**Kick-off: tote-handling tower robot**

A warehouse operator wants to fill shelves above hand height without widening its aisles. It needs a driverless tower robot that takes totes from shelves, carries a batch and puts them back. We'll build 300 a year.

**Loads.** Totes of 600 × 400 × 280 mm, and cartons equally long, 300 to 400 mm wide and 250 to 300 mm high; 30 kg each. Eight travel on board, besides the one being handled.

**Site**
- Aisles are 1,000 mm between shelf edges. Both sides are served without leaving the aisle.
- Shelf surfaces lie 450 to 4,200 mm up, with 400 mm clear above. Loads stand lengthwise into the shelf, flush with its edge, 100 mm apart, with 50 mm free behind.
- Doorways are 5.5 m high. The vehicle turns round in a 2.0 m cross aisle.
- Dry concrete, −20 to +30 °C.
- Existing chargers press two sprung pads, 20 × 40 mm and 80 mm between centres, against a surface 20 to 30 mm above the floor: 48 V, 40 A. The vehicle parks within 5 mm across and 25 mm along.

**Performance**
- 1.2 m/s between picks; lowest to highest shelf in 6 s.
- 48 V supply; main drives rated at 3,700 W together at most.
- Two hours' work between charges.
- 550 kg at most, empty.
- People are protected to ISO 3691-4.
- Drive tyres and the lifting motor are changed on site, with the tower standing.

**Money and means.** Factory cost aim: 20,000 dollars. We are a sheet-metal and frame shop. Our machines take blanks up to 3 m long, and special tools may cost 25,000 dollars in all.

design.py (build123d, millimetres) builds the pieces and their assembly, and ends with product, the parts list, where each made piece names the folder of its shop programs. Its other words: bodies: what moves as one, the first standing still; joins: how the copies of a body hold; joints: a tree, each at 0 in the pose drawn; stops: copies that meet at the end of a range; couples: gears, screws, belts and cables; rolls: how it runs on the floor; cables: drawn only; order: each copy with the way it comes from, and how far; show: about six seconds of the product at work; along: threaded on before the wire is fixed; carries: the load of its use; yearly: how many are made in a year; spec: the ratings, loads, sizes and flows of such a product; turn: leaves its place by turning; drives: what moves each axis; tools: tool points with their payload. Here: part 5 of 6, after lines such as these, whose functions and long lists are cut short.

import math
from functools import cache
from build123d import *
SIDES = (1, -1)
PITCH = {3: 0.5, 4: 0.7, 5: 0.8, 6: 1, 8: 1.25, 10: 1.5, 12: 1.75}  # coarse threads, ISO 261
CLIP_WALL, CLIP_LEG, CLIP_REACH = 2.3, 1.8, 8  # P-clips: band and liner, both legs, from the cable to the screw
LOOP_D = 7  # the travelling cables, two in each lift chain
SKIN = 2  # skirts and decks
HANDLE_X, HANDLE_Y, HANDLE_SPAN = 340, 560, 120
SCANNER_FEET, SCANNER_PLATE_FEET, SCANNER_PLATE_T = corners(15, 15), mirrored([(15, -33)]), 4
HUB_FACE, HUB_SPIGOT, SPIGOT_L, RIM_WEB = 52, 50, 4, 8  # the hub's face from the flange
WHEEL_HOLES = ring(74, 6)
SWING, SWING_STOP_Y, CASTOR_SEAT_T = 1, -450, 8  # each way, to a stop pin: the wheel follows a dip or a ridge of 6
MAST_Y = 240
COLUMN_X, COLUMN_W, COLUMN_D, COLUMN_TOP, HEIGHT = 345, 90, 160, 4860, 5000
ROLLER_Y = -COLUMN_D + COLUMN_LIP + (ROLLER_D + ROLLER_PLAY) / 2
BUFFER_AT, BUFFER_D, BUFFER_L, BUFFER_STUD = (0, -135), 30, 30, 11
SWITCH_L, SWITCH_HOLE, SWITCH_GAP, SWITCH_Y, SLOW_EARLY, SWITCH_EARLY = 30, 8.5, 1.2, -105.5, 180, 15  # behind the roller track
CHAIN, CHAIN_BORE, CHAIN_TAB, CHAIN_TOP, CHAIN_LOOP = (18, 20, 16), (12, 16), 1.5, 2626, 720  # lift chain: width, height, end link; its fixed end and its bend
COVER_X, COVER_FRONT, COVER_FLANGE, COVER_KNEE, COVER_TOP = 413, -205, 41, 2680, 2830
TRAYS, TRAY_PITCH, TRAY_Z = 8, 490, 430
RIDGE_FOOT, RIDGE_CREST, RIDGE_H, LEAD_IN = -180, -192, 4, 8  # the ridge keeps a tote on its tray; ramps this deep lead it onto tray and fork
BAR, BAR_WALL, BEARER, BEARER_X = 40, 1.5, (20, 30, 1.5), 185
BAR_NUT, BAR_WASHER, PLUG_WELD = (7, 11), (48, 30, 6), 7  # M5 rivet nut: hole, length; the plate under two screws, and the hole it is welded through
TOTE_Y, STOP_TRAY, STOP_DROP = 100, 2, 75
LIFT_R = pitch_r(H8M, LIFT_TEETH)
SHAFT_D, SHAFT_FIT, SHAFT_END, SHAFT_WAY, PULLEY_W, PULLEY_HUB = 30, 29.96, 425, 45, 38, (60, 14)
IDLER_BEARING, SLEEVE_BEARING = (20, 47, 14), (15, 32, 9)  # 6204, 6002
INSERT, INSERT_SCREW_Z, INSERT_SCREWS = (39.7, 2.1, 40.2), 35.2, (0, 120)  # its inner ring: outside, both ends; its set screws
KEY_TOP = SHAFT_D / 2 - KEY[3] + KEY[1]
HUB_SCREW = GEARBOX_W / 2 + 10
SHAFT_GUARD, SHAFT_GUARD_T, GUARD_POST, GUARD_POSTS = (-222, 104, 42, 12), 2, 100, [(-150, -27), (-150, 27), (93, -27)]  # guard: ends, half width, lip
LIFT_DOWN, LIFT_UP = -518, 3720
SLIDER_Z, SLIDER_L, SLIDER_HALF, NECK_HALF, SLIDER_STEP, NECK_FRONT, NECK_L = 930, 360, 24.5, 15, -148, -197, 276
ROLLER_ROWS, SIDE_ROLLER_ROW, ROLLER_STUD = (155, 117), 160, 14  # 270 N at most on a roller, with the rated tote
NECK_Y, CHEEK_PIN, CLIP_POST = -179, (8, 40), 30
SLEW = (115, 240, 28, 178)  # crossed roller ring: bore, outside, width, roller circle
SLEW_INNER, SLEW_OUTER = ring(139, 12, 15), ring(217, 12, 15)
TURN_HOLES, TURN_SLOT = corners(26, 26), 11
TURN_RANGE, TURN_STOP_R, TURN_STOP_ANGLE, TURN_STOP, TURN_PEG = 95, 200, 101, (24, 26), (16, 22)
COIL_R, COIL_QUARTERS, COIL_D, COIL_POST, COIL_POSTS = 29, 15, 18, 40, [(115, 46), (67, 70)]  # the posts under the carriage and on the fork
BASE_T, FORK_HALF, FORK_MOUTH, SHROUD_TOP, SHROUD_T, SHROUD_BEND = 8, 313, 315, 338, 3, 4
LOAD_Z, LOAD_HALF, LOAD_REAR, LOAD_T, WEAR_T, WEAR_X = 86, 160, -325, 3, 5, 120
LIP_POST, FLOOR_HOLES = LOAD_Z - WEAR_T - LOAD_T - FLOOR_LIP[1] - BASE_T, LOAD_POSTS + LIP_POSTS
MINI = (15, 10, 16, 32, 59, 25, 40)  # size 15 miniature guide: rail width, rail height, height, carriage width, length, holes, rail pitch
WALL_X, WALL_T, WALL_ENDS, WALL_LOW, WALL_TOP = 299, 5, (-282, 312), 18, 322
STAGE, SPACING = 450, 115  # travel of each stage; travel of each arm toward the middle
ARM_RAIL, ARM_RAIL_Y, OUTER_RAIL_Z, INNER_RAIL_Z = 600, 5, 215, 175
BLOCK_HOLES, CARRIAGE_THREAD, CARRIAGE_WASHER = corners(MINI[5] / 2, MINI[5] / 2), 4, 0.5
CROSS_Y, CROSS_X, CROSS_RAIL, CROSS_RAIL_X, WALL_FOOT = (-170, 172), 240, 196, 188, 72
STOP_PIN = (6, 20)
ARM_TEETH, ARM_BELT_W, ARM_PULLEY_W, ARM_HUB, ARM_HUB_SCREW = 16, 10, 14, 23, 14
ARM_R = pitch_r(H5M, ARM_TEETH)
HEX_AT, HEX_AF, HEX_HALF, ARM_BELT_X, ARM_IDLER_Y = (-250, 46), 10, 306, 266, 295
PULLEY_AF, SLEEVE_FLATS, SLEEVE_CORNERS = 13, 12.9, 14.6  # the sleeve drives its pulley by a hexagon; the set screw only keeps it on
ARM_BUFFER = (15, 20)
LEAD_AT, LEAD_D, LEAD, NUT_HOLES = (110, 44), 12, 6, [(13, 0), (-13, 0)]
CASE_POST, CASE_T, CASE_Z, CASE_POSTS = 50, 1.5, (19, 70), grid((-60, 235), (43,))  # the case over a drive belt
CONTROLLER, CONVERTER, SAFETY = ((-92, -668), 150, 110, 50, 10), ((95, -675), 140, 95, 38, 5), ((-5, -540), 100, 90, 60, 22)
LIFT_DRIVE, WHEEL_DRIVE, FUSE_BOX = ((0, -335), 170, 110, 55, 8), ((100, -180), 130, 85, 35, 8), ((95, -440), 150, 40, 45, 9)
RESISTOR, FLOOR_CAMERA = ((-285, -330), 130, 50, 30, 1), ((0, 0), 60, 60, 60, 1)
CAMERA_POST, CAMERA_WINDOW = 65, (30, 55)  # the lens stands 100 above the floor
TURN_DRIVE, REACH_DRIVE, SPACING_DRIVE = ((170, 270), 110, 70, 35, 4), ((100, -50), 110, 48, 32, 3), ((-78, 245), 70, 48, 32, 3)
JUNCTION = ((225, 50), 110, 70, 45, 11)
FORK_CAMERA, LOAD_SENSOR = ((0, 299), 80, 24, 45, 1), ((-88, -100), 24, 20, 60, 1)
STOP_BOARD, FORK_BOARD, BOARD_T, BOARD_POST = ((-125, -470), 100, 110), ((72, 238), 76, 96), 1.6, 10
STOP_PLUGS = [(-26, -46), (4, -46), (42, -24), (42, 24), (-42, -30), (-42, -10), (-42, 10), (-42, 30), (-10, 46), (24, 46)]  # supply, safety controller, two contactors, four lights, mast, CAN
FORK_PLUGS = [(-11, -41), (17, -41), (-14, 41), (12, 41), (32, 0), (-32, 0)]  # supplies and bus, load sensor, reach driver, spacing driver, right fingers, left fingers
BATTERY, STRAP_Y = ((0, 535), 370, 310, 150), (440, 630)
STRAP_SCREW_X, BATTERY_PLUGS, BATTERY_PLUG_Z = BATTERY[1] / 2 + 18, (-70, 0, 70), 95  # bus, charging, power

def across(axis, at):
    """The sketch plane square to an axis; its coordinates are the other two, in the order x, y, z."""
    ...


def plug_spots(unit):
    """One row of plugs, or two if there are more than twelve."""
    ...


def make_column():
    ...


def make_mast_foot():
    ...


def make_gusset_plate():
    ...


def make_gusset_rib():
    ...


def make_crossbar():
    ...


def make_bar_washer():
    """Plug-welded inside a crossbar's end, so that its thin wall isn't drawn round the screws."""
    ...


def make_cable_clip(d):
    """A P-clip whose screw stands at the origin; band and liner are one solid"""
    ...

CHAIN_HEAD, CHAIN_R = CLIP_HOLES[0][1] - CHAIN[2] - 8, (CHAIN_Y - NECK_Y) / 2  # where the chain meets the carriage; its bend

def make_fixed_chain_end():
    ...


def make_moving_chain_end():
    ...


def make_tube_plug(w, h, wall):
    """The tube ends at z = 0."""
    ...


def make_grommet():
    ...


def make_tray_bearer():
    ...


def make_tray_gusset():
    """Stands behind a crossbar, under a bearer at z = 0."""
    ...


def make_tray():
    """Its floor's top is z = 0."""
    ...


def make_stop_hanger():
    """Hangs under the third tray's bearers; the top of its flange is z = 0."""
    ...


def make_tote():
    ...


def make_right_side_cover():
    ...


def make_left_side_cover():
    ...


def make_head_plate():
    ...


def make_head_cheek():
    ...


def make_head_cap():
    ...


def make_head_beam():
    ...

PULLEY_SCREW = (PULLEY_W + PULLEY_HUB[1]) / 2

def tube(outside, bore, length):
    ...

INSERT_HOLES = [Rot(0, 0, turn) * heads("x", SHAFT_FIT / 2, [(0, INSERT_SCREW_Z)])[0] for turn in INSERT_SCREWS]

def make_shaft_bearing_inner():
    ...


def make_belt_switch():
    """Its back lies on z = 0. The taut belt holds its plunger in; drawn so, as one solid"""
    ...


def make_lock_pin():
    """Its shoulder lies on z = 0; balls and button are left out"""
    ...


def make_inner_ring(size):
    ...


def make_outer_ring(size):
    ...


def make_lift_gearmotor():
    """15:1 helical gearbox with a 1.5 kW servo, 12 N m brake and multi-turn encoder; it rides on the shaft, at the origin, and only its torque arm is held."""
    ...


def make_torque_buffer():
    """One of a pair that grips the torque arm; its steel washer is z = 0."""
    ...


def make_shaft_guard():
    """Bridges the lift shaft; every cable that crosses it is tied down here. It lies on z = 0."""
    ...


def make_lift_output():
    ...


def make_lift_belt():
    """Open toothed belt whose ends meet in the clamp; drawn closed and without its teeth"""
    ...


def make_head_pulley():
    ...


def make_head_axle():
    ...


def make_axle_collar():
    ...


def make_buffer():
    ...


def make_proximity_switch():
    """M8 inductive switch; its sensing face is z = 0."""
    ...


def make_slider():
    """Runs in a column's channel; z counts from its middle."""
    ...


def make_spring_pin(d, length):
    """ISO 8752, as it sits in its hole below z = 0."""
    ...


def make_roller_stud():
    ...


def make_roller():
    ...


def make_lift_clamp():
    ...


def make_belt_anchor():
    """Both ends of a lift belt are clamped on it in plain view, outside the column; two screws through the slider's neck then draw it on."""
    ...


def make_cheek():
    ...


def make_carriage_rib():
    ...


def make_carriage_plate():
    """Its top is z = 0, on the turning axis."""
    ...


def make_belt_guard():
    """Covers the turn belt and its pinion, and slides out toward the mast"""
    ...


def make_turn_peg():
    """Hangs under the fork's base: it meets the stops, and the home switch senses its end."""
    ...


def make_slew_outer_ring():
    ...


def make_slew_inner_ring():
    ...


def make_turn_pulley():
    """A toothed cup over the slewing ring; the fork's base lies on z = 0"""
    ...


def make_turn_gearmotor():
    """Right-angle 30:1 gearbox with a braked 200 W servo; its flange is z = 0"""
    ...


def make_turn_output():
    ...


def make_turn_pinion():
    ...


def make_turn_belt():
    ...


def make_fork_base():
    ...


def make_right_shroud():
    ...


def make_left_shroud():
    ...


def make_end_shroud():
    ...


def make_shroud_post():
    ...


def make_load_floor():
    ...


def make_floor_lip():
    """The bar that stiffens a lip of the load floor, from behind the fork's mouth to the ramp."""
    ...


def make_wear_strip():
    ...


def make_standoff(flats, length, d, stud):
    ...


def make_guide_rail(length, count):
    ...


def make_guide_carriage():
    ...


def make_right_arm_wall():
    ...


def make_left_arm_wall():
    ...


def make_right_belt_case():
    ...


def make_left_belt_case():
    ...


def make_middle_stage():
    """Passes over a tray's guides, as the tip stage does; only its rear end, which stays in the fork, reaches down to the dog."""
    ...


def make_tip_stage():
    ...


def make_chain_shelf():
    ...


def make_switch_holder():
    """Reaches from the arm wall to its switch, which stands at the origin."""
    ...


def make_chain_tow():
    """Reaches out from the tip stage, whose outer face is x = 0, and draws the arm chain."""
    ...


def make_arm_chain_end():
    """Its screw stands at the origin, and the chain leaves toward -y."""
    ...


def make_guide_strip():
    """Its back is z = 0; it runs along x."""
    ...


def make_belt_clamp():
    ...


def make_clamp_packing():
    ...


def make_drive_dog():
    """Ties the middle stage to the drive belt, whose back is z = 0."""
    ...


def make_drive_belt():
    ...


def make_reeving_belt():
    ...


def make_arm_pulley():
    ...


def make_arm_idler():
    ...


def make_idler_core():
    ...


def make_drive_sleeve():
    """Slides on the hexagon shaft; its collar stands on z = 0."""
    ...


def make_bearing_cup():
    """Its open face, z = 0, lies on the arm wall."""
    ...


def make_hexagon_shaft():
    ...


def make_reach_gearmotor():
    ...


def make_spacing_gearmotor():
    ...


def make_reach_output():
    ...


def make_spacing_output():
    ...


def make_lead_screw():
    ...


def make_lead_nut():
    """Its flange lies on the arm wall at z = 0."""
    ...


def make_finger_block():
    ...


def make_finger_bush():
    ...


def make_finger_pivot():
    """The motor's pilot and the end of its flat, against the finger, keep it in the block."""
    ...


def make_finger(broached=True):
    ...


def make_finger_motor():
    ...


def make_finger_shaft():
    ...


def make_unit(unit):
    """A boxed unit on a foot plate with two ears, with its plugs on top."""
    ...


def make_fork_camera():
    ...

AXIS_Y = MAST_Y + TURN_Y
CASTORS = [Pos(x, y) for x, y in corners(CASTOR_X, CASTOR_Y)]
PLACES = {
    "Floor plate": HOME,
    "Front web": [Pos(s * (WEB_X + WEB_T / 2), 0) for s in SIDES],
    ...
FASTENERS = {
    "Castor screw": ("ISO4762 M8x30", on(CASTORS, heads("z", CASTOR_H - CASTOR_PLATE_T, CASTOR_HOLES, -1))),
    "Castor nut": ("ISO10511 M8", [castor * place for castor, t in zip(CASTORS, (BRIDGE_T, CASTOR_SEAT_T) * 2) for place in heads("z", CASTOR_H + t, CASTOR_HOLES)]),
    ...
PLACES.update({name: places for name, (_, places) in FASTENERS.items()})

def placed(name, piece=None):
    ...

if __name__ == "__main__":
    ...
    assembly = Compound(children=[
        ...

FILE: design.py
        *placed("Shaft bearing inner", make_shaft_bearing_inner()),  # Shaft bearing inner
        *placed("Lift gearmotor", make_lift_gearmotor()),  # Lift gearmotor
        *placed("Lift output", make_lift_output()),  # Lift output
        *placed("Torque buffer", make_torque_buffer()),  # Torque buffer
        *placed("Guard post", make_standoff(8, GUARD_POST, 5, 8)),  # Guard post
        *placed("Shaft guard", make_shaft_guard()),  # Shaft guard
        *placed("Belt switch", make_belt_switch()),  # Belt switch
        *placed("Lock pin", make_lock_pin()),  # Lock pin
        *placed("Lift belt", make_lift_belt()),  # Lift belt
        *placed("Column", make_column()),  # Column
        *placed("Mast foot", make_mast_foot()),  # Mast foot
        *placed("Gusset plate", make_gusset_plate()),  # Gusset plate
        *placed("Gusset rib", make_gusset_rib()),  # Gusset rib
        *placed("Crossbar", make_crossbar()),  # Crossbar
        *placed("Tray bearer", make_tray_bearer()),  # Tray bearer
        *placed("Tray gusset", make_tray_gusset()),  # Tray gusset
        *placed("Tray", make_tray()),  # Tray
        *placed("Bar washer", make_bar_washer()),  # Bar washer
        *placed("Bar nut", tube(BAR_NUT[0], 5, BAR_NUT[1])),  # Bar nut
        *placed("Bar plug", make_tube_plug(BAR, BAR, BAR_WALL)),  # Bar plug
        *placed("Bearer plug", make_tube_plug(*BEARER)),  # Bearer plug
        *placed("Grommet", make_grommet()),  # Grommet
        *placed("Stop hanger", make_stop_hanger()),  # Stop hanger
        *placed("Tote", make_tote()),  # Tote
        *placed("Right side cover", make_right_side_cover()),  # Right side cover
        *placed("Left side cover", make_left_side_cover()),  # Left side cover
        *placed("Cover spacer", tube(12, 5.3, COVER_X - SKIN - COLUMN_X - COLUMN_W / 2)),  # Cover spacer
        *placed("Head plate", make_head_plate()),  # Head plate
        *placed("Head cheek", make_head_cheek()),  # Head cheek
        *placed("Head cap", make_head_cap()),  # Head cap
        *placed("Head beam", make_head_beam()),  # Head beam
        *placed("Head pulley", make_head_pulley()),  # Head pulley
        *placed("Head axle", make_head_axle()),  # Head axle
        *placed("Head bearing inner", make_inner_ring(IDLER_BEARING)),  # Head bearing inner
        *placed("Head bearing outer", make_outer_ring(IDLER_BEARING)),  # Head bearing outer
        *placed("Axle collar", make_axle_collar()),  # Axle collar
        *placed("Buffer", make_buffer()),  # Buffer
        *placed("Turn stop", tube(TURN_STOP[0], 8.4, TURN_STOP[1])),  # Turn stop
        *placed("Limit switch", make_proximity_switch()),  # Limit switch
        *placed("Slider", make_slider()),  # Slider
        *placed("Roller stud", make_roller_stud()),  # Roller stud
        *placed("Roller", make_roller()),  # Roller
        *placed("Lift clamp", make_lift_clamp()),  # Lift clamp
        *placed("Belt anchor", make_belt_anchor()),  # Belt anchor
        *placed("Cheek", make_cheek()),  # Cheek
        *placed("Cheek pin", make_spring_pin(*CHEEK_PIN)),  # Cheek pin
        *placed("Clip post", make_standoff(8, CLIP_POST, 5, 8)),  # Clip post
        *placed("Column clip", make_cable_clip(2 * LOOP_D)),  # Column clip
        *placed("Fixed chain end", make_fixed_chain_end()),  # Fixed chain end
        *placed("Moving chain end", make_moving_chain_end()),  # Moving chain end
        *placed("Carriage clip", make_cable_clip(2 * LOOP_D)),  # Carriage clip
        *placed("Coil post", make_standoff(8, COIL_POST, 5, 8)),  # Coil post
        *placed("Coil clip", make_cable_clip(COIL_D)),  # Coil clip
        *placed("Carriage rib", make_carriage_rib()),  # Carriage rib
        *placed("Carriage plate", make_carriage_plate()),  # Carriage plate
        *placed("Slewing outer ring", make_slew_outer_ring()),  # Slewing outer ring
        *placed("Slewing inner ring", make_slew_inner_ring()),  # Slewing inner ring
        *placed("Turn gearmotor", make_turn_gearmotor()),  # Turn gearmotor
        *placed("Turn output", make_turn_output()),  # Turn output
        *placed("Turn pinion", make_turn_pinion()),  # Turn pinion
        *placed("Turn belt", make_turn_belt()),  # Turn belt
        *placed("Turn driver", make_unit(TURN_DRIVE)),  # Turn driver
        *placed("Junction box", make_unit(JUNCTION)),  # Junction box
        *placed("Belt guard", make_belt_guard()),  # Belt guard
        *placed("Turn pulley", make_turn_pulley()),  # Turn pulley
        *placed("Turn peg", make_turn_peg()),  # Turn peg
        *placed("Arm stop pin", make_spring_pin(*STOP_PIN)),  # Arm stop pin
        *placed("Fork base", make_fork_base()),  # Fork base
        *placed("Right shroud", make_right_shroud()),  # Right shroud
        *placed("Left shroud", make_left_shroud()),  # Left shroud
        *placed("End shroud", make_end_shroud()),  # End shroud
        *placed("Shroud post", make_shroud_post()),  # Shroud post
        *placed("Floor post", make_standoff(10, LOAD_Z - WEAR_T - LOAD_T - BASE_T, 5, 8)),  # Floor post
        *placed("Lip post", make_standoff(10, LIP_POST, 5, 8)),  # Lip post
        *placed("Floor lip", make_floor_lip()),  # Floor lip
        *placed("Load floor", make_load_floor()),  # Load floor
        *placed("Wear strip", make_wear_strip()),  # Wear strip
        *placed("Reach gearmotor", make_reach_gearmotor()),  # Reach gearmotor
        *placed("Reach output", make_reach_output()),  # Reach output
        *placed("Hexagon shaft", make_hexagon_shaft()),  # Hexagon shaft
        *placed("Spacing gearmotor", make_spacing_gearmotor()),  # Spacing gearmotor
        *placed("Spacing output", make_spacing_output()),  # Spacing output
        *placed("Lead screw", make_lead_screw()),  # Lead screw
        *placed("Lead nut", make_lead_nut()),  # Lead nut
        *placed("Reach driver", make_unit(REACH_DRIVE)),  # Reach driver
        *placed("Spacing driver", make_unit(SPACING_DRIVE)),  # Spacing driver
        *placed("Fork camera", make_fork_camera()),  # Fork camera
        *placed("Load sensor", make_unit(LOAD_SENSOR)),  # Load sensor
        *placed("Cross rail", make_guide_rail(CROSS_RAIL, 5)),  # Cross rail
        *placed("Cross carriage", make_guide_carriage()),  # Cross carriage
        *placed("Right arm wall", make_right_arm_wall()),  # Right arm wall
        *placed("Left arm wall", make_left_arm_wall()),  # Left arm wall
        *placed("Bearing cup", make_bearing_cup()),  # Bearing cup
        *placed("Sleeve bearing inner", make_inner_ring(SLEEVE_BEARING)),  # Sleeve bearing inner
        *placed("Sleeve bearing outer", make_outer_ring(SLEEVE_BEARING)),  # Sleeve bearing outer
        *placed("Drive sleeve", make_drive_sleeve()),  # Drive sleeve
        *placed("Arm pulley", make_arm_pulley()),  # Arm pulley
        *placed("Arm idler", make_arm_idler()),  # Arm idler
        *placed("Idler core", make_idler_core()),  # Idler core
        *placed("Idler spacer", tube(20, 5.3, WALL_X - ARM_BELT_X - ARM_PULLEY_W / 2 - 1)),  # Idler spacer
        *placed("Case post", make_standoff(8, CASE_POST, 5, 8)),  # Case post
        *placed("Right belt case", make_right_belt_case()),  # Right belt case
        *placed("Left belt case", make_left_belt_case()),  # Left belt case
        *placed("Arm buffer", tube(ARM_BUFFER[0], 5.3, ARM_BUFFER[1])),  # Arm buffer
        *placed("Drive belt", make_drive_belt()),  # Drive belt
        *placed("Reeving belt", make_reeving_belt()),  # Reeving belt
        *placed("Belt clamp", make_belt_clamp()),  # Belt clamp
        *placed("Clamp packing", make_clamp_packing()),  # Clamp packing
        *placed("Drive dog", make_drive_dog()),  # Drive dog
        *placed("Middle stage", make_middle_stage()),  # Middle stage
        *placed("Arm rail", make_guide_rail(ARM_RAIL, 15)),  # Arm rail
        *placed("Arm carriage", make_guide_carriage()),  # Arm carriage
        *placed("Tip stage", make_tip_stage()),  # Tip stage
        *placed("Guide strip", make_guide_strip()),  # Guide strip
        *placed("Chain shelf", make_chain_shelf()),  # Chain shelf
        *placed("Switch holder", make_switch_holder()),  # Switch holder
        *placed("Arm switch", make_proximity_switch()),  # Arm switch
        *placed("Chain tow", make_chain_tow()),  # Chain tow
        *placed("Arm chain end", make_arm_chain_end()),  # Arm chain end
        *placed("Finger block", make_finger_block()),  # Finger block
        *placed("Finger bush", make_finger_bush()),  # Finger bush
        *placed("Finger pivot", make_finger_pivot()),  # Finger pivot
        *placed("Finger motor", make_finger_motor()),  # Finger motor
        *placed("Finger shaft", make_finger_shaft()),  # Finger shaft
        *placed("Finger", make_finger()),  # Finger
        *placed("Castor screw"),  # Castor screw
        *placed("Castor nut"),  # Castor nut
        *placed("Tie screw"),  # Tie screw
        *placed("Door screw"),  # Door screw
        *placed("Release screw"),  # Release screw
        *placed("Wheel drive screw"),  # Wheel drive screw
        *placed("Wheel screw"),  # Wheel screw
        *placed("Pivot screw"),  # Pivot screw
        *placed("Skirt screw"),  # Skirt screw
        *placed("Lens screw"),  # Lens screw
        *placed("Lens nut"),  # Lens nut
        *placed("Slot wall screw"),  # Slot wall screw
        *placed("Slot wall nut"),  # Slot wall nut
        *placed("Deck screw"),  # Deck screw
        *placed("Hood screw"),  # Hood screw
        *placed("Hood nut"),  # Hood nut
        *placed("Hatch nut"),  # Hatch nut
        *placed("Deck nut"),  # Deck nut
        *placed("Panel clinch nut"),  # Panel clinch nut
        *placed("Handle screw"),  # Handle screw
        *placed("Panel screw"),  # Panel screw
        *placed("Stop bracket screw"),  # Stop bracket screw
        *placed("Scanner screw"),  # Scanner screw
        *placed("Scanner plate screw"),  # Scanner plate screw
        *placed("Bay screw"),  # Bay screw
        *placed("Unit screw"),  # Unit screw
        *placed("Board screw"),  # Board screw
        *placed("Strap screw"),  # Strap screw
        *placed("Contact block screw"),  # Contact block screw
        *placed("Contact stud"),  # Contact stud
        *placed("Contact nut"),  # Contact nut
        *placed("Lug nut"),  # Lug nut
        *placed("Housing screw"),  # Housing screw
        *placed("Housing washer"),  # Housing washer
        *placed("Bearing set screw"),  # Bearing set screw
        *placed("Belt switch screw"),  # Belt switch screw
        *placed("Gearbox screw"),  # Gearbox screw
        *placed("Gearbox nut"),  # Gearbox nut
        *placed("Shaft guard screw"),  # Shaft guard screw
        *placed("Foot screw"),  # Foot screw
        *placed("Gusset screw"),  # Gusset screw
        *placed("Mast dowel"),  # Mast dowel
        *placed("Mast screw"),  # Mast screw
        *placed("Crossbar screw"),  # Crossbar screw
        *placed("Side cover screw"),  # Side cover screw
        *placed("Cover post screw"),  # Cover post screw
        *placed("Head screw"),  # Head screw
        *placed("Jack screw"),  # Jack screw
        *placed("Head beam screw"),  # Head beam screw
        *placed("Head beam nut"),  # Head beam nut
        *placed("Switch nut"),  # Switch nut
        *placed("Home switch nut"),  # Home switch nut
        *placed("Head cap screw"),  # Head cap screw
        *placed("Lift clamp screw"),  # Lift clamp screw
        *placed("Anchor screw"),  # Anchor screw
        *placed("Cheek screw"),  # Cheek screw
        *placed("Column clip screw"),  # Column clip screw
        *placed("Fixed chain screw"),  # Fixed chain screw
        *placed("Moving chain screw"),  # Moving chain screw
        *placed("Carriage clip screw"),  # Carriage clip screw
        *placed("Coil clip screw"),  # Coil clip screw
        *placed("Rib screw"),  # Rib screw
        *placed("Plate screw"),  # Plate screw
        *placed("Outer ring screw"),  # Outer ring screw
        *placed("Turn motor screw"),  # Turn motor screw
        *placed("Turn driver screw"),  # Turn driver screw
        *placed("Junction screw"),  # Junction screw
        *placed("Inner ring screw"),  # Inner ring screw
        *placed("Turn stop screw"),  # Turn stop screw
        *placed("Guard screw"),  # Guard screw
        *placed("Pinion set screw"),  # Pinion set screw
        *placed("Peg screw"),  # Peg screw
        *placed("Shroud nut"),  # Shroud nut
        *placed("Shroud screw"),  # Shroud screw
        *placed("Post screw"),  # Post screw
        *placed("Floor screw"),  # Floor screw
        *placed("Lip screw"),  # Lip screw
        *placed("Reach motor screw"),  # Reach motor screw
        *placed("Spacing motor screw"),  # Spacing motor screw
        *placed("Lift set screw"),  # Lift set screw
        *placed("Pulley set screw"),  # Pulley set screw
        *placed("Reach set screw"),  # Reach set screw
        *placed("Spacing set screw"),  # Spacing set screw
        *placed("Fork unit screw"),  # Fork unit screw
        *placed("Cross rail screw"),  # Cross rail screw
        *placed("Wall foot screw"),  # Wall foot screw
        *placed("Wall carriage screw"),  # Wall carriage screw
        *placed("Cup screw"),  # Cup screw
        *placed("Lead nut screw"),  # Lead nut screw
        *placed("Wall clamp screw"),  # Wall clamp screw
        *placed("Front idler screw"),  # Front idler screw
        *placed("Arm buffer screw"),  # Arm buffer screw
        *placed("Case screw"),  # Case screw
        *placed("Reeving idler screw"),  # Reeving idler screw
        *placed("Outer rail screw"),  # Outer rail screw
        *placed("Inner rail screw"),  # Inner rail screw
        *placed("Dog screw"),  # Dog screw
        *placed("Dog clamp screw"),  # Dog clamp screw
        *placed("Tip carriage washer"),  # Tip carriage washer
        *placed("Tip carriage screw"),  # Tip carriage screw
        *placed("Tip clamp screw"),  # Tip clamp screw
        *placed("Guide screw"),  # Guide screw
        *placed("Shelf screw"),  # Shelf screw
        *placed("Holder screw"),  # Holder screw
        *placed("Arm switch nut"),  # Arm switch nut
        *placed("Tow screw"),  # Tow screw
        *placed("Arm chain screw"),  # Arm chain screw
        *placed("Block screw"),  # Block screw
        *placed("Finger motor screw"),  # Finger motor screw
    ])


# ================================================================ The product
def every(*names):
    return [f"{name}-{k + 1}" for name in names for k in range(len(PLACES[name]))]


def some(name, *numbers):
    return [f"{name}-{k}" for k in numbers]


def place_of(copy):
    name, _, number = copy.rpartition("-")
    return PLACES[name][int(number) - 1]


def spot(copy):
    return [round(v, 3) for v in place_of(copy).position]


def axis_of(copy):
    return [round(v, 4) for v in place_of(copy).z_axis.direction]


def side(s, *names):
    """The copies on the side s of the middle plane."""
    return [copy for copy in every(*names) if s * spot(copy)[0] > 0]


def end(e, *names):
    """The copies at the front (-1) or rear (1) of the chassis."""
    return [copy for copy in every(*names) if e * spot(copy)[1] > 0]


def share(k, parts, *names):
    """The k-th of equal shares of each piece's copies."""
    return [copy for name in names for n in [len(PLACES[name]) // parts] for copy in every(name)[k * n:(k + 1) * n]]


def castor(k, *names):
    """The copies of one castor; the even ones are at the front."""
    return share(k - 1, len(CASTORS), *names)


HAND = {1: "right", -1: "left"}
BLACK, WHITE, ANODISED, ZINC = "#18181b paint", "#efefec paint", "black anodised aluminium", "zinc steel"
STEEL, SHEET, ALU, ALU_SHEET = "mild steel S235", "steel DC01", "aluminium 6061-T6", "aluminium 5052-H32"


def made(material, finish, *names, **more):
    return {name: {"folder": name.lower().replace(" ", "_"), "material": material, "finish": finish, **more} for name in names}


def bought(what, material, finish, grams, **more):
    return {"bought": what, "material": material, "finish": finish, "grams": grams, **more}


def threads(d, axis, start, finish, spots=((0, 0),), male=False, pitch=None):
    return [{"male": male, "d": d, "pitch": pitch or PITCH[d], "from": list(across(axis, start).from_local_coords(p)), "to": list(across(axis, finish).from_local_coords(p))} for p in spots]


def post_threads(d, length, stud):
    return threads(d, "z", 0, -stud, male=True) + threads(d, "z", length, length - min(length - 2, 3 * d))


CASTOR = "twin-wheel swivel castor 100 x 66, polyurethane, 400 kg, to -30 C"
WHEEL_UNIT = "in-wheel planetary gearbox 16:1 for a wheel load of 5 kN, with servo motor 48 V 750 W, encoder and 4 N m spring brake with hand release"
LIFT_UNIT = "shaft-mounted helical gearbox 15:1 with torque arm, servo motor 48 V 1500 W, multi-turn encoder and 12 N m spring brake with hand release"
BEARING_UNIT = "two-bolt flange bearing, cast housing with a sealed series 206 insert, bore 30, bolts 117 apart, 19.5 kN"
TURN_UNIT = "right-angle gearbox 30:1 with servo motor 48 V 200 W, multi-turn encoder and spring brake"
REACH_UNIT = "right-angle hollow-shaft gearbox 10:1 with servo motor 48 V 400 W and multi-turn encoder"
SPACING_UNIT = "right-angle hollow-shaft gearbox 3:1 with servo motor 48 V 100 W and multi-turn encoder"
FINGER_UNIT = "flanged planetary gear motor 28 mm, 24 V, 50 rpm, 1 N m, with encoder"
LEAD_UNIT = "lead screw Tr12x6, right and left hand, with two flanged nuts"
SLEW_UNIT = "bolted crossed roller bearing 115 x 240 x 28, sealed, static 135 kN"
ROLLER_UNIT = "sealed stud roller 35 x 14, polyamide tread, M10 stud"
IDLER_UNIT = "tensioning idler HTD 5M, 16 teeth, on ball bearings and an eccentric core, bore 5"
LIFT_CHAIN_L = CHAIN_TOP + CHAIN_HEAD - 2 * CHAIN_LOOP + math.pi * CHAIN_R  # both runs and the bend; 44 are left at the bottom of the stroke, and 92 at the top
LIFT_CHAIN = f"end link of energy chain 18 x 20, bend radius 65, sold with its {LIFT_CHAIN_L:.0f} of chain"
ARM_CHAIN_UNIT = "end link of micro energy chain 10 x 8, bend radius 18, sold with its 610 of chain"
CROSS_UNIT, ARM_UNIT = (f"profile rail and carriage miniature 15, long, {length} long, 6.37 kN" for length in (CROSS_RAIL, ARM_RAIL))
STOP_UNIT = "emergency stop button 22 mm, twist release, 2 NC"
PANEL_THREAD = threads(22, "z", 0, -14, male=True, pitch=1.5)

PIECES = {
    **made(STEEL, BLACK, "Floor plate", "Front web", "Rear web", "Side rail", "Castor bridge", "Mast beam", "Lug", "Battery stop", "Swing arm", "Pivot tube", "Mast foot", "Gusset plate", "Gusset rib", "Crossbar", "Tray bearer", "Head plate", "Head cheek",
           "Stop bracket", "Stop hanger", "Mast seat", "End wall", "Well lug", "Tray gusset", "Bar washer", "Front rail", "Door post", "Bearing pad", "Wheel door", "Corner bracket", "Castor seat"),
    **made("structural steel S355", BLACK, "Finger"),
    **made(SHEET, BLACK, "Front skirt", "Rear skirt", "Side skirt", "Control panel", "Tray", "Head cap", "Right slot wall", "Left slot wall"),
    **made(SHEET, WHITE, "Front deck", "Rear deck", "Hatch", "Well plate", "Hood", "Rear hood", "Foot cover"),
    **made(SHEET, ZINC, "Battery strap", "Drive dog", "Chain tow"),
    **made("galvanised steel DX51D", ZINC, "Mast shim"),
    **made(STEEL, ZINC, "Scanner plate", "Web tie", "Belt anchor", "Handle backing", "Floor lip"),
    **made("steel C45", "blackened steel", "Lift shaft", "Head axle", "Pivot pin", "Finger pivot"),
    **made("free-cutting steel 11SMnPb30", ZINC, "Axle collar"),
    **made("stainless steel 303", "stainless steel", "Hexagon shaft"),
    **made("aluminium 6063-T6", BLACK, "Column"),
    **made(ALU, ANODISED, "Slider", "Cheek", "Carriage rib", "Carriage plate", "Fork base", "Turn pulley", "Shroud post", "Finger block"),
    **made(ALU, "aluminium", "Wheel rim", "Lift clamp", "Middle stage", "Tip stage", "Belt clamp", "Clamp packing", "Bearing cup", "Chain shelf", "Switch holder"),
    **made(ALU_SHEET, BLACK, "Right side cover", "Left side cover", "Head beam", "Belt guard"),
    **made(ALU_SHEET, ANODISED, "Right arm wall", "Left arm wall", "Load floor", "Right belt case", "Left belt case"),
    **made(ALU_SHEET, WHITE, "Right shroud", "Left shroud", "End shroud"),
    **made(ALU_SHEET, "aluminium", "Electronics plate", "Shaft guard"),
    **made("phosphor bronze", "bronze", "Drive sleeve"),
    **made("copper", "silver", "Charging contact"),
    **made("brass C360", "tin", "Contact sleeve"),
    **made("acetal (POM)", "black plastic", "Contact block", "Wear strip", "Guide strip"),
    **made("PC", "#58f59a plastic", "Light lens"),
    **made("FR4", "green", "Stop board", "Fork board"),
    "Castor plate": bought(CASTOR, "steel", ZINC, 600),
    "Castor fork": bought(CASTOR, "steel", ZINC, 600),
    "Castor wheels": bought(CASTOR, "PA6", "#b4461e plastic", 900),
    "Wheel gearmotor": bought(WHEEL_UNIT, "steel", "dark grey paint", 5600),
    "Wheel hub": bought(WHEEL_UNIT, "steel", "steel", 800, threads=threads(6, "z", HUB_FACE, HUB_FACE - 10, WHEEL_HOLES)),
    "Tyre": bought("tread ring 180 x 50 x 156, polyurethane 80 Shore A, for bonding", "rubber", "#b4461e plastic", 380),
    "Pivot bush": bought("flanged composite bush 20 x 23 x 21.5", "bronze", "bronze", 18),
    "Pivot washer": bought("large or penny washer ISO7093 M8, 24 x 2, zinc steel", "steel", ZINC, 6),
    "Release lever": bought("latching brake release lever with two Bowden cables and a switch", "steel", "red paint", 320),
    "LED strip": bought("flexible LED strip 24 V 3 W, green, self-adhesive", "silicone", "#58f59a plastic", 12),
    "Bumper strip": bought("safety edge 14 x 5, self-adhesive, two-wire with end resistor", "rubber", "black rubber", 70),
    "Handle": bought("bridge handle 120, M6", "PA6", "black plastic", 70, threads=threads(6, "z", 0, 12, [(0, s * HANDLE_SPAN / 2) for s in SIDES])),
    "Hatch pull": bought("round flush pull for a hole of 40, snap-in", "PA6", "white plastic", 6),
    "Deck plug": bought("round flush pull for a hole of 40, snap-in", "PA6", "black plastic", 6),
    "Push button": bought("piezo push button 22 mm, 24 V", "aluminium", "aluminium", 25, threads=PANEL_THREAD),
    "Signal lamp": bought("LED signal lamp 22 mm, 24 V 0.5 W, red", "PC", "#f0203c plastic", 18, threads=PANEL_THREAD),
    "Service socket": bought("panel socket 22 mm, RJ45", "PA6", "grey plastic", 20, threads=PANEL_THREAD),
    "Stop button": bought(STOP_UNIT, "PA6", "#c8b040 plastic", 42, threads=PANEL_THREAD),
    "Stop head": bought(STOP_UNIT, "PA6", "red plastic", 14),
    "Panel nut": bought("panel nut M22 x 1.5", "brass", "nickel", 8, threads=threads(22, "z", 0, 5, pitch=1.5)),
    "Scanner": bought("safety laser scanner 270 degrees, 24 V 4 W", "PC", "black plastic", 400, threads=threads(4, "z", 0, 8, SCANNER_FEET)),
    "Antenna": bought("dual-band stub antenna on a two-hole foot, with lead", "ABS", "black plastic", 45),
    "Plate spacer": bought("aluminium spacer 12 x 5.3 x 6", "aluminium", "aluminium", 2),
    "Cover spacer": bought("aluminium spacer 12 x 5.3 x 21", "aluminium", "aluminium", 5),
    "Idler spacer": bought("aluminium spacer 20 x 5.3 x 25", "aluminium", "aluminium", 20),
    "Controller": bought("vehicle computer 24 V 25 W with gyro, radio, CAN and Ethernet with PoE", "aluminium", "dark grey paint", 1100),
    "Converter": bought("DC-DC converter 48 V to 24 V 300 W, fused outputs", "aluminium", "aluminium", 600),
    "Safety controller": bought("safety controller 24 V 5 W, two channels, with a latching emergency stop, a self-resetting protective stop, delayed outputs, contactor feedback, and safe speed and position inputs", "PC", "yellow plastic", 350),
    "Lift driver": bought("servo driver 48 V 40 A, 120 A peak, CAN, safe stops 1 and 2, safe torque off, safe encoder, brake and chopper outputs", "aluminium", "dark grey paint", 1200),
    "Wheel driver": bought("servo driver 48 V 20 A, 60 A peak, CAN, safe stops 1 and 2, safe torque off, safe encoder, brake output, separate 24 V for logic and brake", "aluminium", "dark grey paint", 500),
    "Fuse box": bought("distribution box 48 V 100 A with precharge and resettable electronic fuses", "PA6", "black plastic", 450),
    "Contactor": bought("DC contactor 48 V 150 A with mirror contact, coil 24 V 6 W", "PA6", "black plastic", 350),

    "Braking resistor": bought("braking resistor 1 ohm 200 W with thermal switch", "aluminium", "aluminium", 450),
    "Floor camera": bought("floor code camera 24 V 4 W with ring light", "aluminium", "black plastic", 250),
    "Battery": bought("LiFePO4 battery 48 V 40 Ah with protection board, thermistors, heater, 100 A fuse, lockable isolator and lifting strap", "steel", "#2a4a78 paint", 22000),
    "Strap pad": bought("self-adhesive EPDM foam strip 30 x 3", "foam", "black rubber", 5),
    "Cable lug": bought("right-angle tubular cable lug 10 mm2, M6", "copper", "tin", 8),
    "Contact washer": bought("conical spring washer DIN 6796 M6, 14 x 6.4 x 1.5", "spring steel", ZINC, 1.4),
    "Board post": bought("hexagon standoff M3 x 10, male-female", "brass", "brass", 2, threads=post_threads(3, BOARD_POST, 5)),
    "Camera post": bought("hexagon standoff M4 x 65, male-female", "steel", ZINC, 20, threads=post_threads(4, CAMERA_POST, 6)),
    "Clip post": bought("hexagon standoff M5 x 30, male-female", "steel", ZINC, 12, threads=post_threads(5, CLIP_POST, 8)),
    "Case post": bought("hexagon standoff M5 x 50, male-female", "steel", ZINC, 21, threads=post_threads(5, CASE_POST, 8)),
    "Guard post": bought("hexagon standoff M5 x 100, male-female", "steel", ZINC, 42, threads=post_threads(5, GUARD_POST, 8)),
    "Coil post": bought("hexagon standoff M5 x 40, male-female", "steel", ZINC, 17, threads=post_threads(5, COIL_POST, 8)),
    "Coil clip": bought(f"lined steel cable clip for {COIL_D} mm, 12 wide, one screw M5", "steel", ZINC, 8),
    "Turn peg": bought("round standoff 16 x 22, M8 blind", "steel", ZINC, 29, threads=threads(8, "z", 0, 15)),
    **{name: bought(f"lined steel cable clip for {2 * LOOP_D} mm, 12 wide, one screw M5", "steel", ZINC, 7) for name in ("Column clip", "Carriage clip")},
    **{name: bought(LIFT_CHAIN, "PA6-GF30", "black plastic", 10) for name in ("Fixed chain end", "Moving chain end")},
    "Arm chain end": bought(ARM_CHAIN_UNIT, "PA6-GF30", "black plastic", 1),
    "Cheek pin": bought("slotted spring pin ISO 8752 8 x 40, heavy duty, 42.76 kN", "spring steel", "blackened steel", 9),
    "Arm stop pin": bought("slotted spring pin ISO 8752 6 x 20, heavy duty, 26.04 kN", "spring steel", "blackened steel", 3),
    "Floor post": bought("hexagon standoff M5 x 70, male-female", "steel", ZINC, 42, threads=post_threads(5, LOAD_Z - WEAR_T - LOAD_T - BASE_T, 8)),
    "Lip post": bought("hexagon standoff M5 x 60, male-female", "steel", ZINC, 36, threads=post_threads(5, LIP_POST, 8)),
    "Shaft key": bought("parallel key DIN 6885 A 8 x 7 x 50", "steel C45", "steel", 21),
    "Shaft housing": bought(BEARING_UNIT, "cast iron", "green paint", 790),
    "Shaft bearing inner": bought(BEARING_UNIT, "bearing steel", "steel", 140, threads=[{"male": False, "d": 6, "pitch": PITCH[6], "from": list((hole * Pos(0, 0, (INSERT[0] - SHAFT_FIT) / 2)).position), "to": list(hole.position)} for hole in INSERT_HOLES]),
    "Belt switch": bought("roller plunger limit switch 30 x 50 x 16, 24 V, two channels, with lead", "aluminium", "dark grey paint", 90),
    "Lock pin": bought("ball lock pin 12 x 90, T handle, stainless, 62 kN double shear", "stainless steel", "stainless steel", 120),
    "Lift pulley": bought("timing pulley HTD 8M, 40 teeth, 30 mm belt, bore 30, keyway, set screw", "steel", "blackened steel", 2020, threads=threads(6, "x", PULLEY_HUB[0] / 2, KEY_TOP, [(0, PULLEY_SCREW)])),
    "Head pulley": bought("timing pulley HTD 8M, 40 teeth, 30 mm belt, bored for two bearings 6204", "aluminium", "aluminium", 620),
    "Lift belt": bought("timing belt HTD 8M, 30 wide, steel cord, open, 9952 long", "rubber", "black rubber", 2000, flexible=True),
    "Lift gearmotor": bought(LIFT_UNIT, "aluminium", "dark grey paint", 15000),
    "Torque buffer": bought("torque arm buffer 36 x 14, spigot 24, bore 10.5, rubber on a steel sleeve and washer", "rubber", "black rubber", 35),
    "Lift output": bought(LIFT_UNIT, "steel", "steel", 1050, threads=threads(6, "x", 25, KEY_TOP, [(0, HUB_SCREW)])),
    **{f"{name} {part}": {"bought": f"BEARING {size}"} for name, size in (("Head bearing", 6204), ("Sleeve bearing", 6002)) for part in ("inner", "outer")},
    "Bar nut": bought("blind rivet nut M5, flush head, sheet 0.5-3", "steel", ZINC, 2, threads=threads(5, "z", BAR_NUT[1], 0)),
    "Bar plug": bought("flat tube plug 40 x 40", "LDPE", "black plastic", 4),
    "Bearer plug": bought("flat tube plug 30 x 20", "LDPE", "black plastic", 2),
    "Grommet": bought("rubber grommet, bore 4, for a hole of 9 in a wall of 3", "rubber", "black rubber", 1),
    "Buffer": bought("hard polyurethane buffer 30 x 30, stud M8", "rubber", "black rubber", 38, threads=threads(8, "z", 0, -BUFFER_STUD, male=True)),
    "Turn stop": bought("stop sleeve 24 x 26, bore 8.4, steel core with a polyurethane jacket", "steel", "black rubber", 34),
    "Arm buffer": bought("stop sleeve 15 x 20, bore 5.3, steel core with a polyurethane jacket", "steel", "black rubber", 12),
    **{name: bought("inductive proximity switch M8 x 1, 30 long, 24 V, 2 mm on all metals", "stainless steel", "stainless steel", 14, threads=threads(8, "z", 0, -SWITCH_L, male=True, pitch=1))
       for name in ("Limit switch", "Arm switch")},
    "Tote": bought("Euro container 600 x 400 x 280", "PP", "#9a9a92 plastic", 2300, prop=True),
    "Roller stud": bought(ROLLER_UNIT, "steel", "steel", 32, threads=threads(10, "z", 0, -ROLLER_STUD, male=True)),
    "Roller": bought(ROLLER_UNIT, "PA6", "#e6e0c8 plastic", 35),
    "Slewing outer ring": bought(SLEW_UNIT, "bearing steel", "ground steel", 3971),
    "Slewing inner ring": bought(SLEW_UNIT, "bearing steel", "ground steel", 2829, threads=threads(8, "z", SLEW[2], 0, SLEW_INNER)),
    "Turn gearmotor": bought(TURN_UNIT, "aluminium", "black paint", 2800, threads=threads(5, "z", 0, -12, TURN_HOLES)),
    "Turn output": bought(TURN_UNIT, "steel", "steel", 130),
    "Turn pinion": bought("timing pulley HTD 8M, 22 teeth, 20 mm belt, bore 14, keyway, set screw", "steel", "blackened steel", 420, threads=threads(5, "y", 24, 7)),
    "Turn belt": bought("timing belt HTD 8M, 20 wide, endless, 1152 long", "rubber", "black rubber", 110, flexible=True),
    "Turn driver": bought("servo driver 48 V 8 A, 24 A peak, CAN, safe torque off, brake output", "aluminium", "black paint", 300),
    "Junction box": bought("junction box with eleven keyed sockets, 48 V 24 A", "PA6", "black plastic", 220),
    "Reach driver": bought("servo driver 48 V 12 A, 36 A peak, CAN, safe torque off", "aluminium", "dark grey paint", 280),
    "Spacing driver": bought("servo driver 48 V 4 A, 12 A peak, CAN, safe torque off", "aluminium", "dark grey paint", 150),
    "Fork camera": bought("depth and code camera 5 W with light, Ethernet with PoE", "aluminium", "black plastic", 160),
    "Load sensor": bought("photoelectric sensor 24 V, background suppression", "PC", "black plastic", 35),
    "Reach gearmotor": bought(REACH_UNIT, "aluminium", "dark grey paint", 2300),
    "Reach output": bought(REACH_UNIT, "steel", "steel", 180, threads=threads(5, "y", 11, 5, [(0, 39)])),
    "Spacing gearmotor": bought(SPACING_UNIT, "aluminium", "dark grey paint", 850),
    "Spacing output": bought(SPACING_UNIT, "steel", "steel", 120, threads=threads(5, "y", 11, 6, [(0, 29)])),
    "Lead screw": bought(LEAD_UNIT, "stainless steel", "stainless steel", 450),
    "Lead nut": bought(LEAD_UNIT, "bronze", "bronze", 50, threads=threads(4, "z", 0, -7, NUT_HOLES)),
    "Cross rail": bought(CROSS_UNIT, "bearing steel", "ground steel", 200),
    "Cross carriage": bought(CROSS_UNIT, "bearing steel", "steel", 92, threads=threads(3, "z", MINI[2], MINI[2] - CARRIAGE_THREAD, BLOCK_HOLES)),
    "Arm rail": bought(ARM_UNIT, "bearing steel", "ground steel", 630),
    "Arm carriage": bought(ARM_UNIT, "bearing steel", "steel", 92, threads=threads(3, "z", MINI[2], MINI[2] - CARRIAGE_THREAD, BLOCK_HOLES)),
    "Arm pulley": bought("timing pulley HTD 5M, 16 teeth, 10 mm belt, long hub, hexagon bore 13", "steel", "blackened steel", 62, threads=threads(4, "y", ARM_HUB / 2, PULLEY_AF / 2, [(0, ARM_HUB_SCREW)])),
    "Arm idler": bought(IDLER_UNIT, "aluminium", "aluminium", 15),
    "Idler core": bought(IDLER_UNIT, "steel", "steel", 15),
    "Drive belt": bought("timing belt HTD 5M, 10 wide, steel cord, open, 1170 long", "rubber", "black rubber", 46, flexible=True),
    "Reeving belt": bought("timing belt HTD 5M, 10 wide, steel cord, open, 1170 long", "rubber", "black rubber", 46, flexible=True),
    "Finger bush": bought("sintered bronze bush 10 x 12 x 5", "bronze", "bronze", 1.2),
    "Finger motor": bought(FINGER_UNIT, "steel", "steel", 210),
    "Finger shaft": bought(FINGER_UNIT, "steel", "steel", 7),
    **{name: {"bought": size} for name, (size, _) in FASTENERS.items()},
}
for name, finish in (("Post screw", WHITE), ("Deck screw", WHITE), ("Hood screw", WHITE), ("Side cover screw", BLACK), ("Cover post screw", BLACK), ("Head cap screw", BLACK), ("Crossbar screw", BLACK)):
    PIECES[name]["finish"] = finish

# ---- What moves as one, and on which joint
BODIES, JOINTS = {"frame": ["Floor plate-1"]}, []
X, Y, Z = [1, 0, 0], [0, 1, 0], [0, 0, 1]
*LIFT_SWITCHES, HOME_SWITCH = every("Limit switch")
COIL_HOLD = ("Coil post", "Coil clip", "Coil clip screw")


def link(name, kind, parent, copies, at=None, axis=None, **more):
    BODIES[name] = copies
    JOINTS.append({"name": name, "type": kind, "on": parent, "moves": name, "at": at or spot(copies[0]), "axis": axis or axis_of(copies[0]), **more})


for k, s in enumerate(SIDES, 1):
    link(f"{HAND[s]} swing", "hinge", "frame", side(s, "Pivot tube", "Swing arm", "Pivot bush", "Castor seat", "Wheel gearmotor", "Wheel drive screw") + castor(2 * k, "Castor plate", "Castor screw", "Castor nut"),
         range=[-SWING, SWING], holds_by="load")  # the floor sets it; at each end the hole in the arm meets the stop pin
    link(f"{HAND[s]} wheel", "hinge", f"{HAND[s]} swing", side(s, "Tyre", "Wheel rim", "Wheel hub", "Wheel screw"), axis=X)
for k in range(1, 5):
    link(f"castor {k}", "hinge", {2: "right swing", 4: "left swing"}.get(k, "frame"), some("Castor fork", k))
    link(f"castor wheel {k}", "hinge", f"castor {k}", some("Castor wheels", k))
for k in range(1, 4):
    link(f"stop {k}", "slide", "frame", some("Stop head", k), range=[-5, 0])
link("lift shaft", "hinge", "frame", every("Lift shaft", "Shaft key", "Lift pulley", "Shaft bearing inner", "Bearing set screw", "Lift output", "Lift set screw"))
for s in SIDES:
    link(f"{HAND[s]} head pulley", "hinge", "frame", side(s, "Head pulley", "Head bearing outer"))
link("lift", "slide", "frame", every("Slider", "Roller stud", "Lift clamp", "Lift clamp screw", "Belt anchor", "Anchor screw", "Cheek", "Cheek screw", "Cheek pin", "Clip post", "Moving chain end", "Moving chain screw",
                                     "Carriage clip", "Carriage clip screw", "Carriage rib", "Rib screw", "Carriage plate", "Plate screw", "Slewing outer ring", "Junction box", "Junction screw",
                                     "Outer ring screw", "Turn gearmotor", "Turn motor screw", "Turn belt", "Turn driver", "Turn driver screw", "Turn stop", "Turn stop screw", "Belt guard", "Guard screw", "Home switch nut")
     + share(0, 2, *COIL_HOLD) + [HOME_SWITCH],
     [0, MAST_Y + ROLLER_Y, SLIDER_Z], Z, range=[LIFT_DOWN, LIFT_UP])
for k, copy in enumerate(every("Roller"), 1):
    link(f"roller {k}", "hinge", "lift", [copy])
link("turn pinion", "hinge", "lift", every("Turn pinion", "Turn output", "Pinion set screw"))
link("turn", "hinge", "lift", every("Fork base", "Slewing inner ring", "Turn pulley", "Inner ring screw", "Turn peg", "Peg screw", "Arm stop pin", "Right shroud", "Left shroud", "End shroud", "Shroud post", "Shroud nut", "Shroud screw", "Post screw",
                                    "Floor post", "Lip post", "Floor lip", "Load floor", "Wear strip", "Floor screw", "Lip screw", "Reach gearmotor", "Reach motor screw", "Spacing gearmotor", "Spacing motor screw", "Reach driver", "Spacing driver", "Fork camera", "Load sensor",
                                    "Fork unit screw", "Fork board", "Cross rail", "Cross rail screw") + share(1, 2, "Board post", "Board screw", *COIL_HOLD), range=[-TURN_RANGE, TURN_RANGE])
link("hexagon shaft", "hinge", "turn", every("Hexagon shaft", "Reach output", "Reach set screw"))
link("lead screw", "hinge", "turn", every("Lead screw", "Spacing output", "Spacing set screw"))
ARM = {1: "spacing", -1: "left arm"}
REACH = {1: "reach", -1: "left reach"}
for k, s in enumerate(SIDES, 1):
    hand = HAND[s]
    link(ARM[s], "slide", "turn", side(s, "Cross carriage", "Wall foot screw", "Wall carriage screw", "Bearing cup", "Cup screw", "Sleeve bearing outer", "Lead nut", "Lead nut screw", "Idler spacer", "Front idler screw", "Arm buffer", "Drive belt",
                                       "Wall clamp screw", "Arm buffer screw", "Case post", "Case screw", "Chain shelf", "Shelf screw", "Switch holder", "Holder screw", "Arm switch", "Arm switch nut")
         + [f"{hand.title()} arm wall-1", f"{hand.title()} belt case-1", f"Idler core-{k}", f"Belt clamp-{k + 2}", f"Clamp packing-{k}", f"Arm chain end-{k}", f"Arm chain screw-{k}", *some("Arm carriage", 2 * k - 1, 2 * k)], axis=[-s, 0, 0], range=[0, SPACING])
    link(f"{hand} pulley", "hinge", ARM[s], side(s, "Drive sleeve", "Arm pulley", "Pulley set screw", "Sleeve bearing inner"), axis=X)
    link(f"{hand} idler", "hinge", ARM[s], some("Arm idler", k), axis=X)
    link(REACH[s], "slide", ARM[s], side(s, "Arm rail", "Middle stage", "Outer rail screw", "Inner rail screw", "Drive dog", "Dog screw", "Dog clamp screw", "Reeving idler screw", "Reeving belt")
         + [f"Belt clamp-{k}", *some("Idler core", 2 * k + 1, 2 * k + 2)], axis=Y, range=[0, STAGE])
    for n in (1, 2):
        link(f"{hand} reeving {n}", "hinge", REACH[s], some("Arm idler", 2 * k + n))
    link(f"{hand} tip", "slide", REACH[s], some("Arm carriage", 2 * k + 3, 2 * k + 4) + side(s, "Tip stage", "Tip carriage screw", "Tip carriage washer", "Tip clamp screw", "Guide strip", "Guide screw", "Finger block", "Block screw", "Finger bush", "Finger motor", "Finger motor screw")
         + side(s, "Chain tow", "Tow screw") + [f"Belt clamp-{k + 4}", f"Clamp packing-{k + 2}", f"Arm chain end-{k + 2}", f"Arm chain screw-{k + 2}"], axis=Y, range=[0, STAGE])
    for n, name, span in ((2 * k - 1, "finger", [0, 90]), (2 * k, "pusher", [-90, 0])):
        link(f"{hand} {name}", "hinge", f"{hand} tip", [f"Finger-{n}", f"Finger pivot-{n}", f"Finger shaft-{n}"], axis=[0, -s, 0], range=span)
TOTE_STROKE, TOTE_RISE = MAST_Y + TOTE_Y - AXIS_Y, RIDGE_H + 1
link("tote", "slide", "turn", ["Tote-2"], axis=Y, range=[-TOTE_STROKE, 0], loose=True, after={"lift": TOTE_RISE})


def pairs(first, second, how):
    return [[a, b, how] for a, b in zip(first, second)]


def twice(copies):
    return [copy for copy in copies for _ in SIDES]


JOINS = [
    *[[copy, "Floor plate-1", "weld"] for copy in every("Front web", "Rear web", "Front rail", "Side rail", "Castor bridge", "Corner bracket", "Battery stop")],
    *pairs(every("Door post", "Bearing pad"), every("Front rail", "Side rail"), "weld"),
    *pairs(every("Castor bridge", "Corner bracket", "Castor bridge"), every("Rear web", "Front web", "Side rail"), "weld"),
    *[[beam, other, "weld"] for beam in every("Mast beam") for other in every("Side rail", "Rear web")],
    *pairs(every("Mast seat"), every("Mast beam") * 2, "weld"),
    *pairs(twice(every("End wall")), every("Front web", "Rear web"), "weld"),
    *pairs(every("Well lug"), twice(every("Front web")), "weld"),
    *pairs(every("Lug"), [f"{web} web-{k}" for k in (1, 2) for web in ("Front", "Front", "Rear", "Front")], "weld"),
    *pairs(every("Pivot tube", "Castor seat"), every("Swing arm") * 2, "weld"),
    *pairs(every("Gusset plate", "Gusset rib"), every("Mast foot") + twice(every("Mast foot")), "weld"),
    *pairs(every("Gusset rib", "Head cheek"), twice(every("Gusset plate", "Head plate")), "weld"),
    *[join for name in ("Tray bearer", "Tray gusset", "Bar washer") for join in pairs(every(name), twice(every("Crossbar")), "weld")],
    *pairs(every("Tray gusset"), every("Tray bearer"), "weld"),
    *pairs(every("Tray bearer"), twice(every("Tray")), "weld"),
    *[["Stop hanger-1", bearer, "weld"] for bearer in share(STOP_TRAY, TRAYS, "Tray bearer")],
    *pairs(every("Pivot bush"), twice(every("Pivot tube")), "press"),
    *pairs(every("Tyre"), every("Wheel rim"), "glue"),
    *pairs(every("LED strip"), every("Light lens"), "glue"),
    *pairs(every("Bumper strip"), every("Front skirt", "Rear skirt"), "glue"),
    *pairs(every("Head bearing outer", "Sleeve bearing outer"), twice(every("Head pulley")) + every("Bearing cup"), "press"),
    *pairs(every("Sleeve bearing inner"), every("Drive sleeve"), "press"),
    *pairs(every("Strap pad"), every("Battery strap"), "glue"),
    *pairs(every("Cheek pin") * 2, twice(every("Slider", "Cheek")), "press"),
    *[[nut, f"{sheet}-1", "press"] for name, sheet in (("Hatch nut", "Hatch"), ("Hood nut", "Hood"), ("Deck nut", "Rear deck"), ("Panel clinch nut", "Control panel")) for nut in every(name)],
    *[[nut, f"{HAND[s].title()} slot wall-1", "press"] for s in SIDES for nut in side(s, "Slot wall nut")],
    *pairs(every("Hatch pull", "Deck plug"), every("Hatch", "Hatch", "Front deck", "Rear deck"), "snap"),
    *pairs(every("Bar plug", "Bearer plug"), twice(every("Crossbar")) + every("Tray bearer"), "press"),
    *pairs(every("Bar nut"), every("Crossbar")[:5] * 2, "crimp"),
    *[[pin, "Mast seat-2", "press"] for pin in every("Mast dowel")],
    *[[pin, "Fork base-1", "press"] for pin in every("Arm stop pin")],
    *pairs(every("Shroud nut"), ["Right shroud-1"] * 5 + ["Left shroud-1"] * 5 + ["End shroud-1"] * 2, "press"),
    *pairs(every("Finger bush"), twice(every("Finger block")), "press"),
    *[[pin, "Mast beam-2", "rests"] for pin in every("Lock pin")],
    ["Tote-1", "Tray-1", "rests"],
]

LIFT_RATIO, ARM_RATIO = math.degrees(1 / LIFT_R), math.degrees(1 / ARM_R)  # degrees of the pulley for a millimetre of belt
COUPLES = [
    {"follows": "lift shaft", "drive": "lift", "ratio": -LIFT_RATIO, "between": ["Lift pulley-1", "Lift clamp-1"], "belt": "Lift belt-1"},
    *[{"follows": f"{HAND[s]} head pulley", "drive": "lift shaft", "between": [f"Head pulley-{k}", f"Lift pulley-{k}"], "belt": f"Lift belt-{k}"} for k, s in enumerate(SIDES, 1)],
    {"follows": "turn pinion", "drive": "turn", "between": ["Turn pinion-1", "Turn pulley-1"], "belt": "Turn belt-1"},
    {"follows": "lead screw", "drive": "spacing", "ratio": 360 / LEAD, "between": ["Lead screw-1", "Lead nut-1"], "unit": True},
    {"follows": "left arm", "drive": "lead screw", "ratio": LEAD / 360, "between": ["Lead nut-2", "Lead screw-1"], "unit": True},
    {"follows": "right pulley", "drive": "reach", "ratio": -ARM_RATIO, "between": ["Arm pulley-1", "Belt clamp-1"], "belt": "Drive belt-1"},
    {"follows": "hexagon shaft", "drive": "right pulley", "ratio": 1, "between": ["Hexagon shaft-1", "Drive sleeve-1"]},
    {"follows": "left pulley", "drive": "hexagon shaft", "ratio": 1, "between": ["Drive sleeve-2", "Hexagon shaft-1"]},
    {"follows": "left reach", "drive": "left pulley", "ratio": -1 / ARM_RATIO, "between": ["Belt clamp-2", "Arm pulley-2"], "belt": "Drive belt-2"},
    *[couple for k, s in enumerate(SIDES, 1) for couple in (
        {"follows": f"{HAND[s]} idler", "drive": f"{HAND[s]} pulley", "between": [f"Arm idler-{k}", f"Arm pulley-{k}"], "belt": f"Drive belt-{k}"},
        {"follows": f"{HAND[s]} reeving 1", "drive": REACH[s], "ratio": -s * ARM_RATIO, "between": [f"Arm idler-{2 * k + 1}", f"Belt clamp-{k + 2}"], "belt": f"Reeving belt-{k}"},
        {"follows": f"{HAND[s]} tip", "drive": REACH[s], "ratio": 1, "between": [f"Belt clamp-{k + 4}", f"Arm idler-{2 * k + 1}"], "belt": f"Reeving belt-{k}"},
        {"follows": f"{HAND[s]} reeving 2", "drive": f"{HAND[s]} reeving 1", "between": [f"Arm idler-{2 * k + 2}", f"Arm idler-{2 * k + 1}"], "belt": f"Reeving belt-{k}"})],
]

STOP_PAIRS = [
    {"joint": "lift", "at": LIFT_DOWN, "between": ["Slider-1", "Buffer-1"]},
    {"joint": "lift", "at": LIFT_UP, "between": ["Slider-1", "Buffer-2"]},
    {"joint": "spacing", "at": 0, "between": ["Cross carriage-2", "Arm stop pin-1"]},
    {"joint": "spacing", "at": SPACING, "between": ["Cross carriage-2", "Arm stop pin-2"]},
    {"joint": "reach", "at": 0, "between": ["Drive dog-1", "Arm buffer-1"]},
    {"joint": "reach", "at": STAGE, "between": ["Drive dog-1", "Arm buffer-2"]},
]

# Ratings at each joint: motor torque x ratio x efficiency; the reach is the middle stage, and the tips move twice as far and as fast.
# The reach motor could give 900 N; its driver holds it to what the two belts bear, and the pull at the fingers to 800 N m over their height, which the castors bear.
# The arms go out 21 a side wider than the load, and close to 7 beside it without having to shift it; while they are out, the spacing driver gives 40 N at most
DRIVE_LIST = [
    *[{"joint": f"{HAND[s]} wheel", "by": [f"Wheel gearmotor-{k}", f"Wheel hub-{k}"], "rated": 34, "peak": 70, "speed": 1000, "brake": True} for k, s in enumerate(SIDES, 1)],
    {"joint": "lift", "by": ["Lift gearmotor-1", "Lift output-1"], "rated": 1300, "peak": 2600, "speed": 1000, "brake": True},
    {"joint": "turn", "by": ["Turn gearmotor-1", "Turn output-1"], "rated": 75, "peak": 150, "speed": 90, "brake": True},
    {"joint": "reach", "by": ["Reach gearmotor-1", "Reach output-1"], "rated": 400, "peak": 600, "speed": 400},
    {"joint": "spacing", "by": ["Spacing gearmotor-1", "Spacing output-1"], "rated": 400, "peak": 800, "speed": 100},
    *[{"joint": joint, "by": [f"Finger motor-{k}", f"Finger shaft-{k}"], "rated": 1, "peak": 2, "speed": 300} for k, joint in enumerate(("right finger", "right pusher", "left finger", "left pusher"), 1)],
]

# ---- Cables
UNITS = {"Controller": CONTROLLER, "Converter": CONVERTER, "Safety controller": SAFETY, "Lift driver": LIFT_DRIVE, "Wheel driver": WHEEL_DRIVE, "Fuse box": FUSE_BOX, "Braking resistor": RESISTOR,
         "Floor camera": FLOOR_CAMERA, "Turn driver": TURN_DRIVE, "Reach driver": REACH_DRIVE, "Spacing driver": SPACING_DRIVE, "Fork camera": FORK_CAMERA, "Junction box": JUNCTION}
POWER, SIGNAL, SAFE, LINKS = "orange rubber", "black rubber", "yellow rubber", "black plastic"
BEND = 3.2  # bend radius, in diameters


def point(copy, x, y, z):
    return (place_of(copy) * Pos(x, y, z)).position


def plug(name, number=1, copy=1, above=0):
    """The top of a plug of a unit or board."""
    if name in UNITS:
        return point(f"{name}-{copy}", *plug_spots(UNITS[name])[number - 1], UNITS[name][3] + above)
    return point(f"{name}-1", *(STOP_PLUGS if name == "Stop board" else FORK_PLUGS)[number - 1], BOARD_T)


def cable(d, finish, *way):
    """A cable through rounded corners. A corner is a point, or the coordinates that change, with r if a chain sets its radius; a body's name says what carries the corners after it."""
    body, points, bodies, radii = "frame", [], [], []
    for step in way:
        if isinstance(step, str):
            body = step
        else:
            points.append(Vector(*[step.get(axis, old) for axis, old in zip("xyz", points[-1])]) if isinstance(step, dict) else step)
            bodies.append(body)
            radii.append(step.get("r", BEND * d) if isinstance(step, dict) else BEND * d)
    runs = [b - a for a, b in zip(points, points[1:])]
    room = [run.length * (0.98 if k in (0, len(runs) - 1) else 0.49) for k, run in enumerate(runs)]
    through = [(bodies[0], points[0], runs[0])]
    for k in range(1, len(runs)):
        reach = min(radii[k] * math.tan(math.radians(runs[k - 1].get_angle(runs[k])) / 2), room[k - 1], room[k])
        through += [(bodies[k], points[k] + run.normalized() * way * reach, run) for way, run in ((-1, runs[k - 1]), (1, runs[k]))][:2 if reach > 0.1 else 1]
    through.append((bodies[-1], points[-1], runs[-1]))
    return {"d": d, "finish": finish, "through": [[name, [round(v, 1) for v in at], [round(v, 3) for v in run.normalized()]] for name, at, run in through]}


def to(**coordinates):
    return coordinates


def onto(end):
    """Level to above a plug, then down onto it."""
    return to(x=end.X, y=end.Y), end


def arch(d, finish, start, z, end, body="frame"):
    return cable(d, finish, body, start, to(z=z), *onto(end))


def on_fork(x, y, z):
    return point("Fork base-1", x, y, z)


def battery(number, x=0):
    return point("Battery-1", BATTERY_PLUGS[number - 1] + x, -BATTERY[2] / 2 - 12, BATTERY_PLUG_Z)


def stud(copy, s):
    return point(f"Contactor-{copy}", 0, s * 12, 66)


def behind(copy, x=0):
    """The terminals of a 22 mm panel device."""
    return point(copy, x, 0, -32)


def clipped(copy, d=2 * LOOP_D):
    """The middle of the cables in a P-clip."""
    return point(copy, -d / 2 - CLIP_REACH, 0, d / 2 + CLIP_WALL)


def chain_mouth(copy):
    return point(copy, 0, 0, CHAIN_TAB + CHAIN[0] / 2)
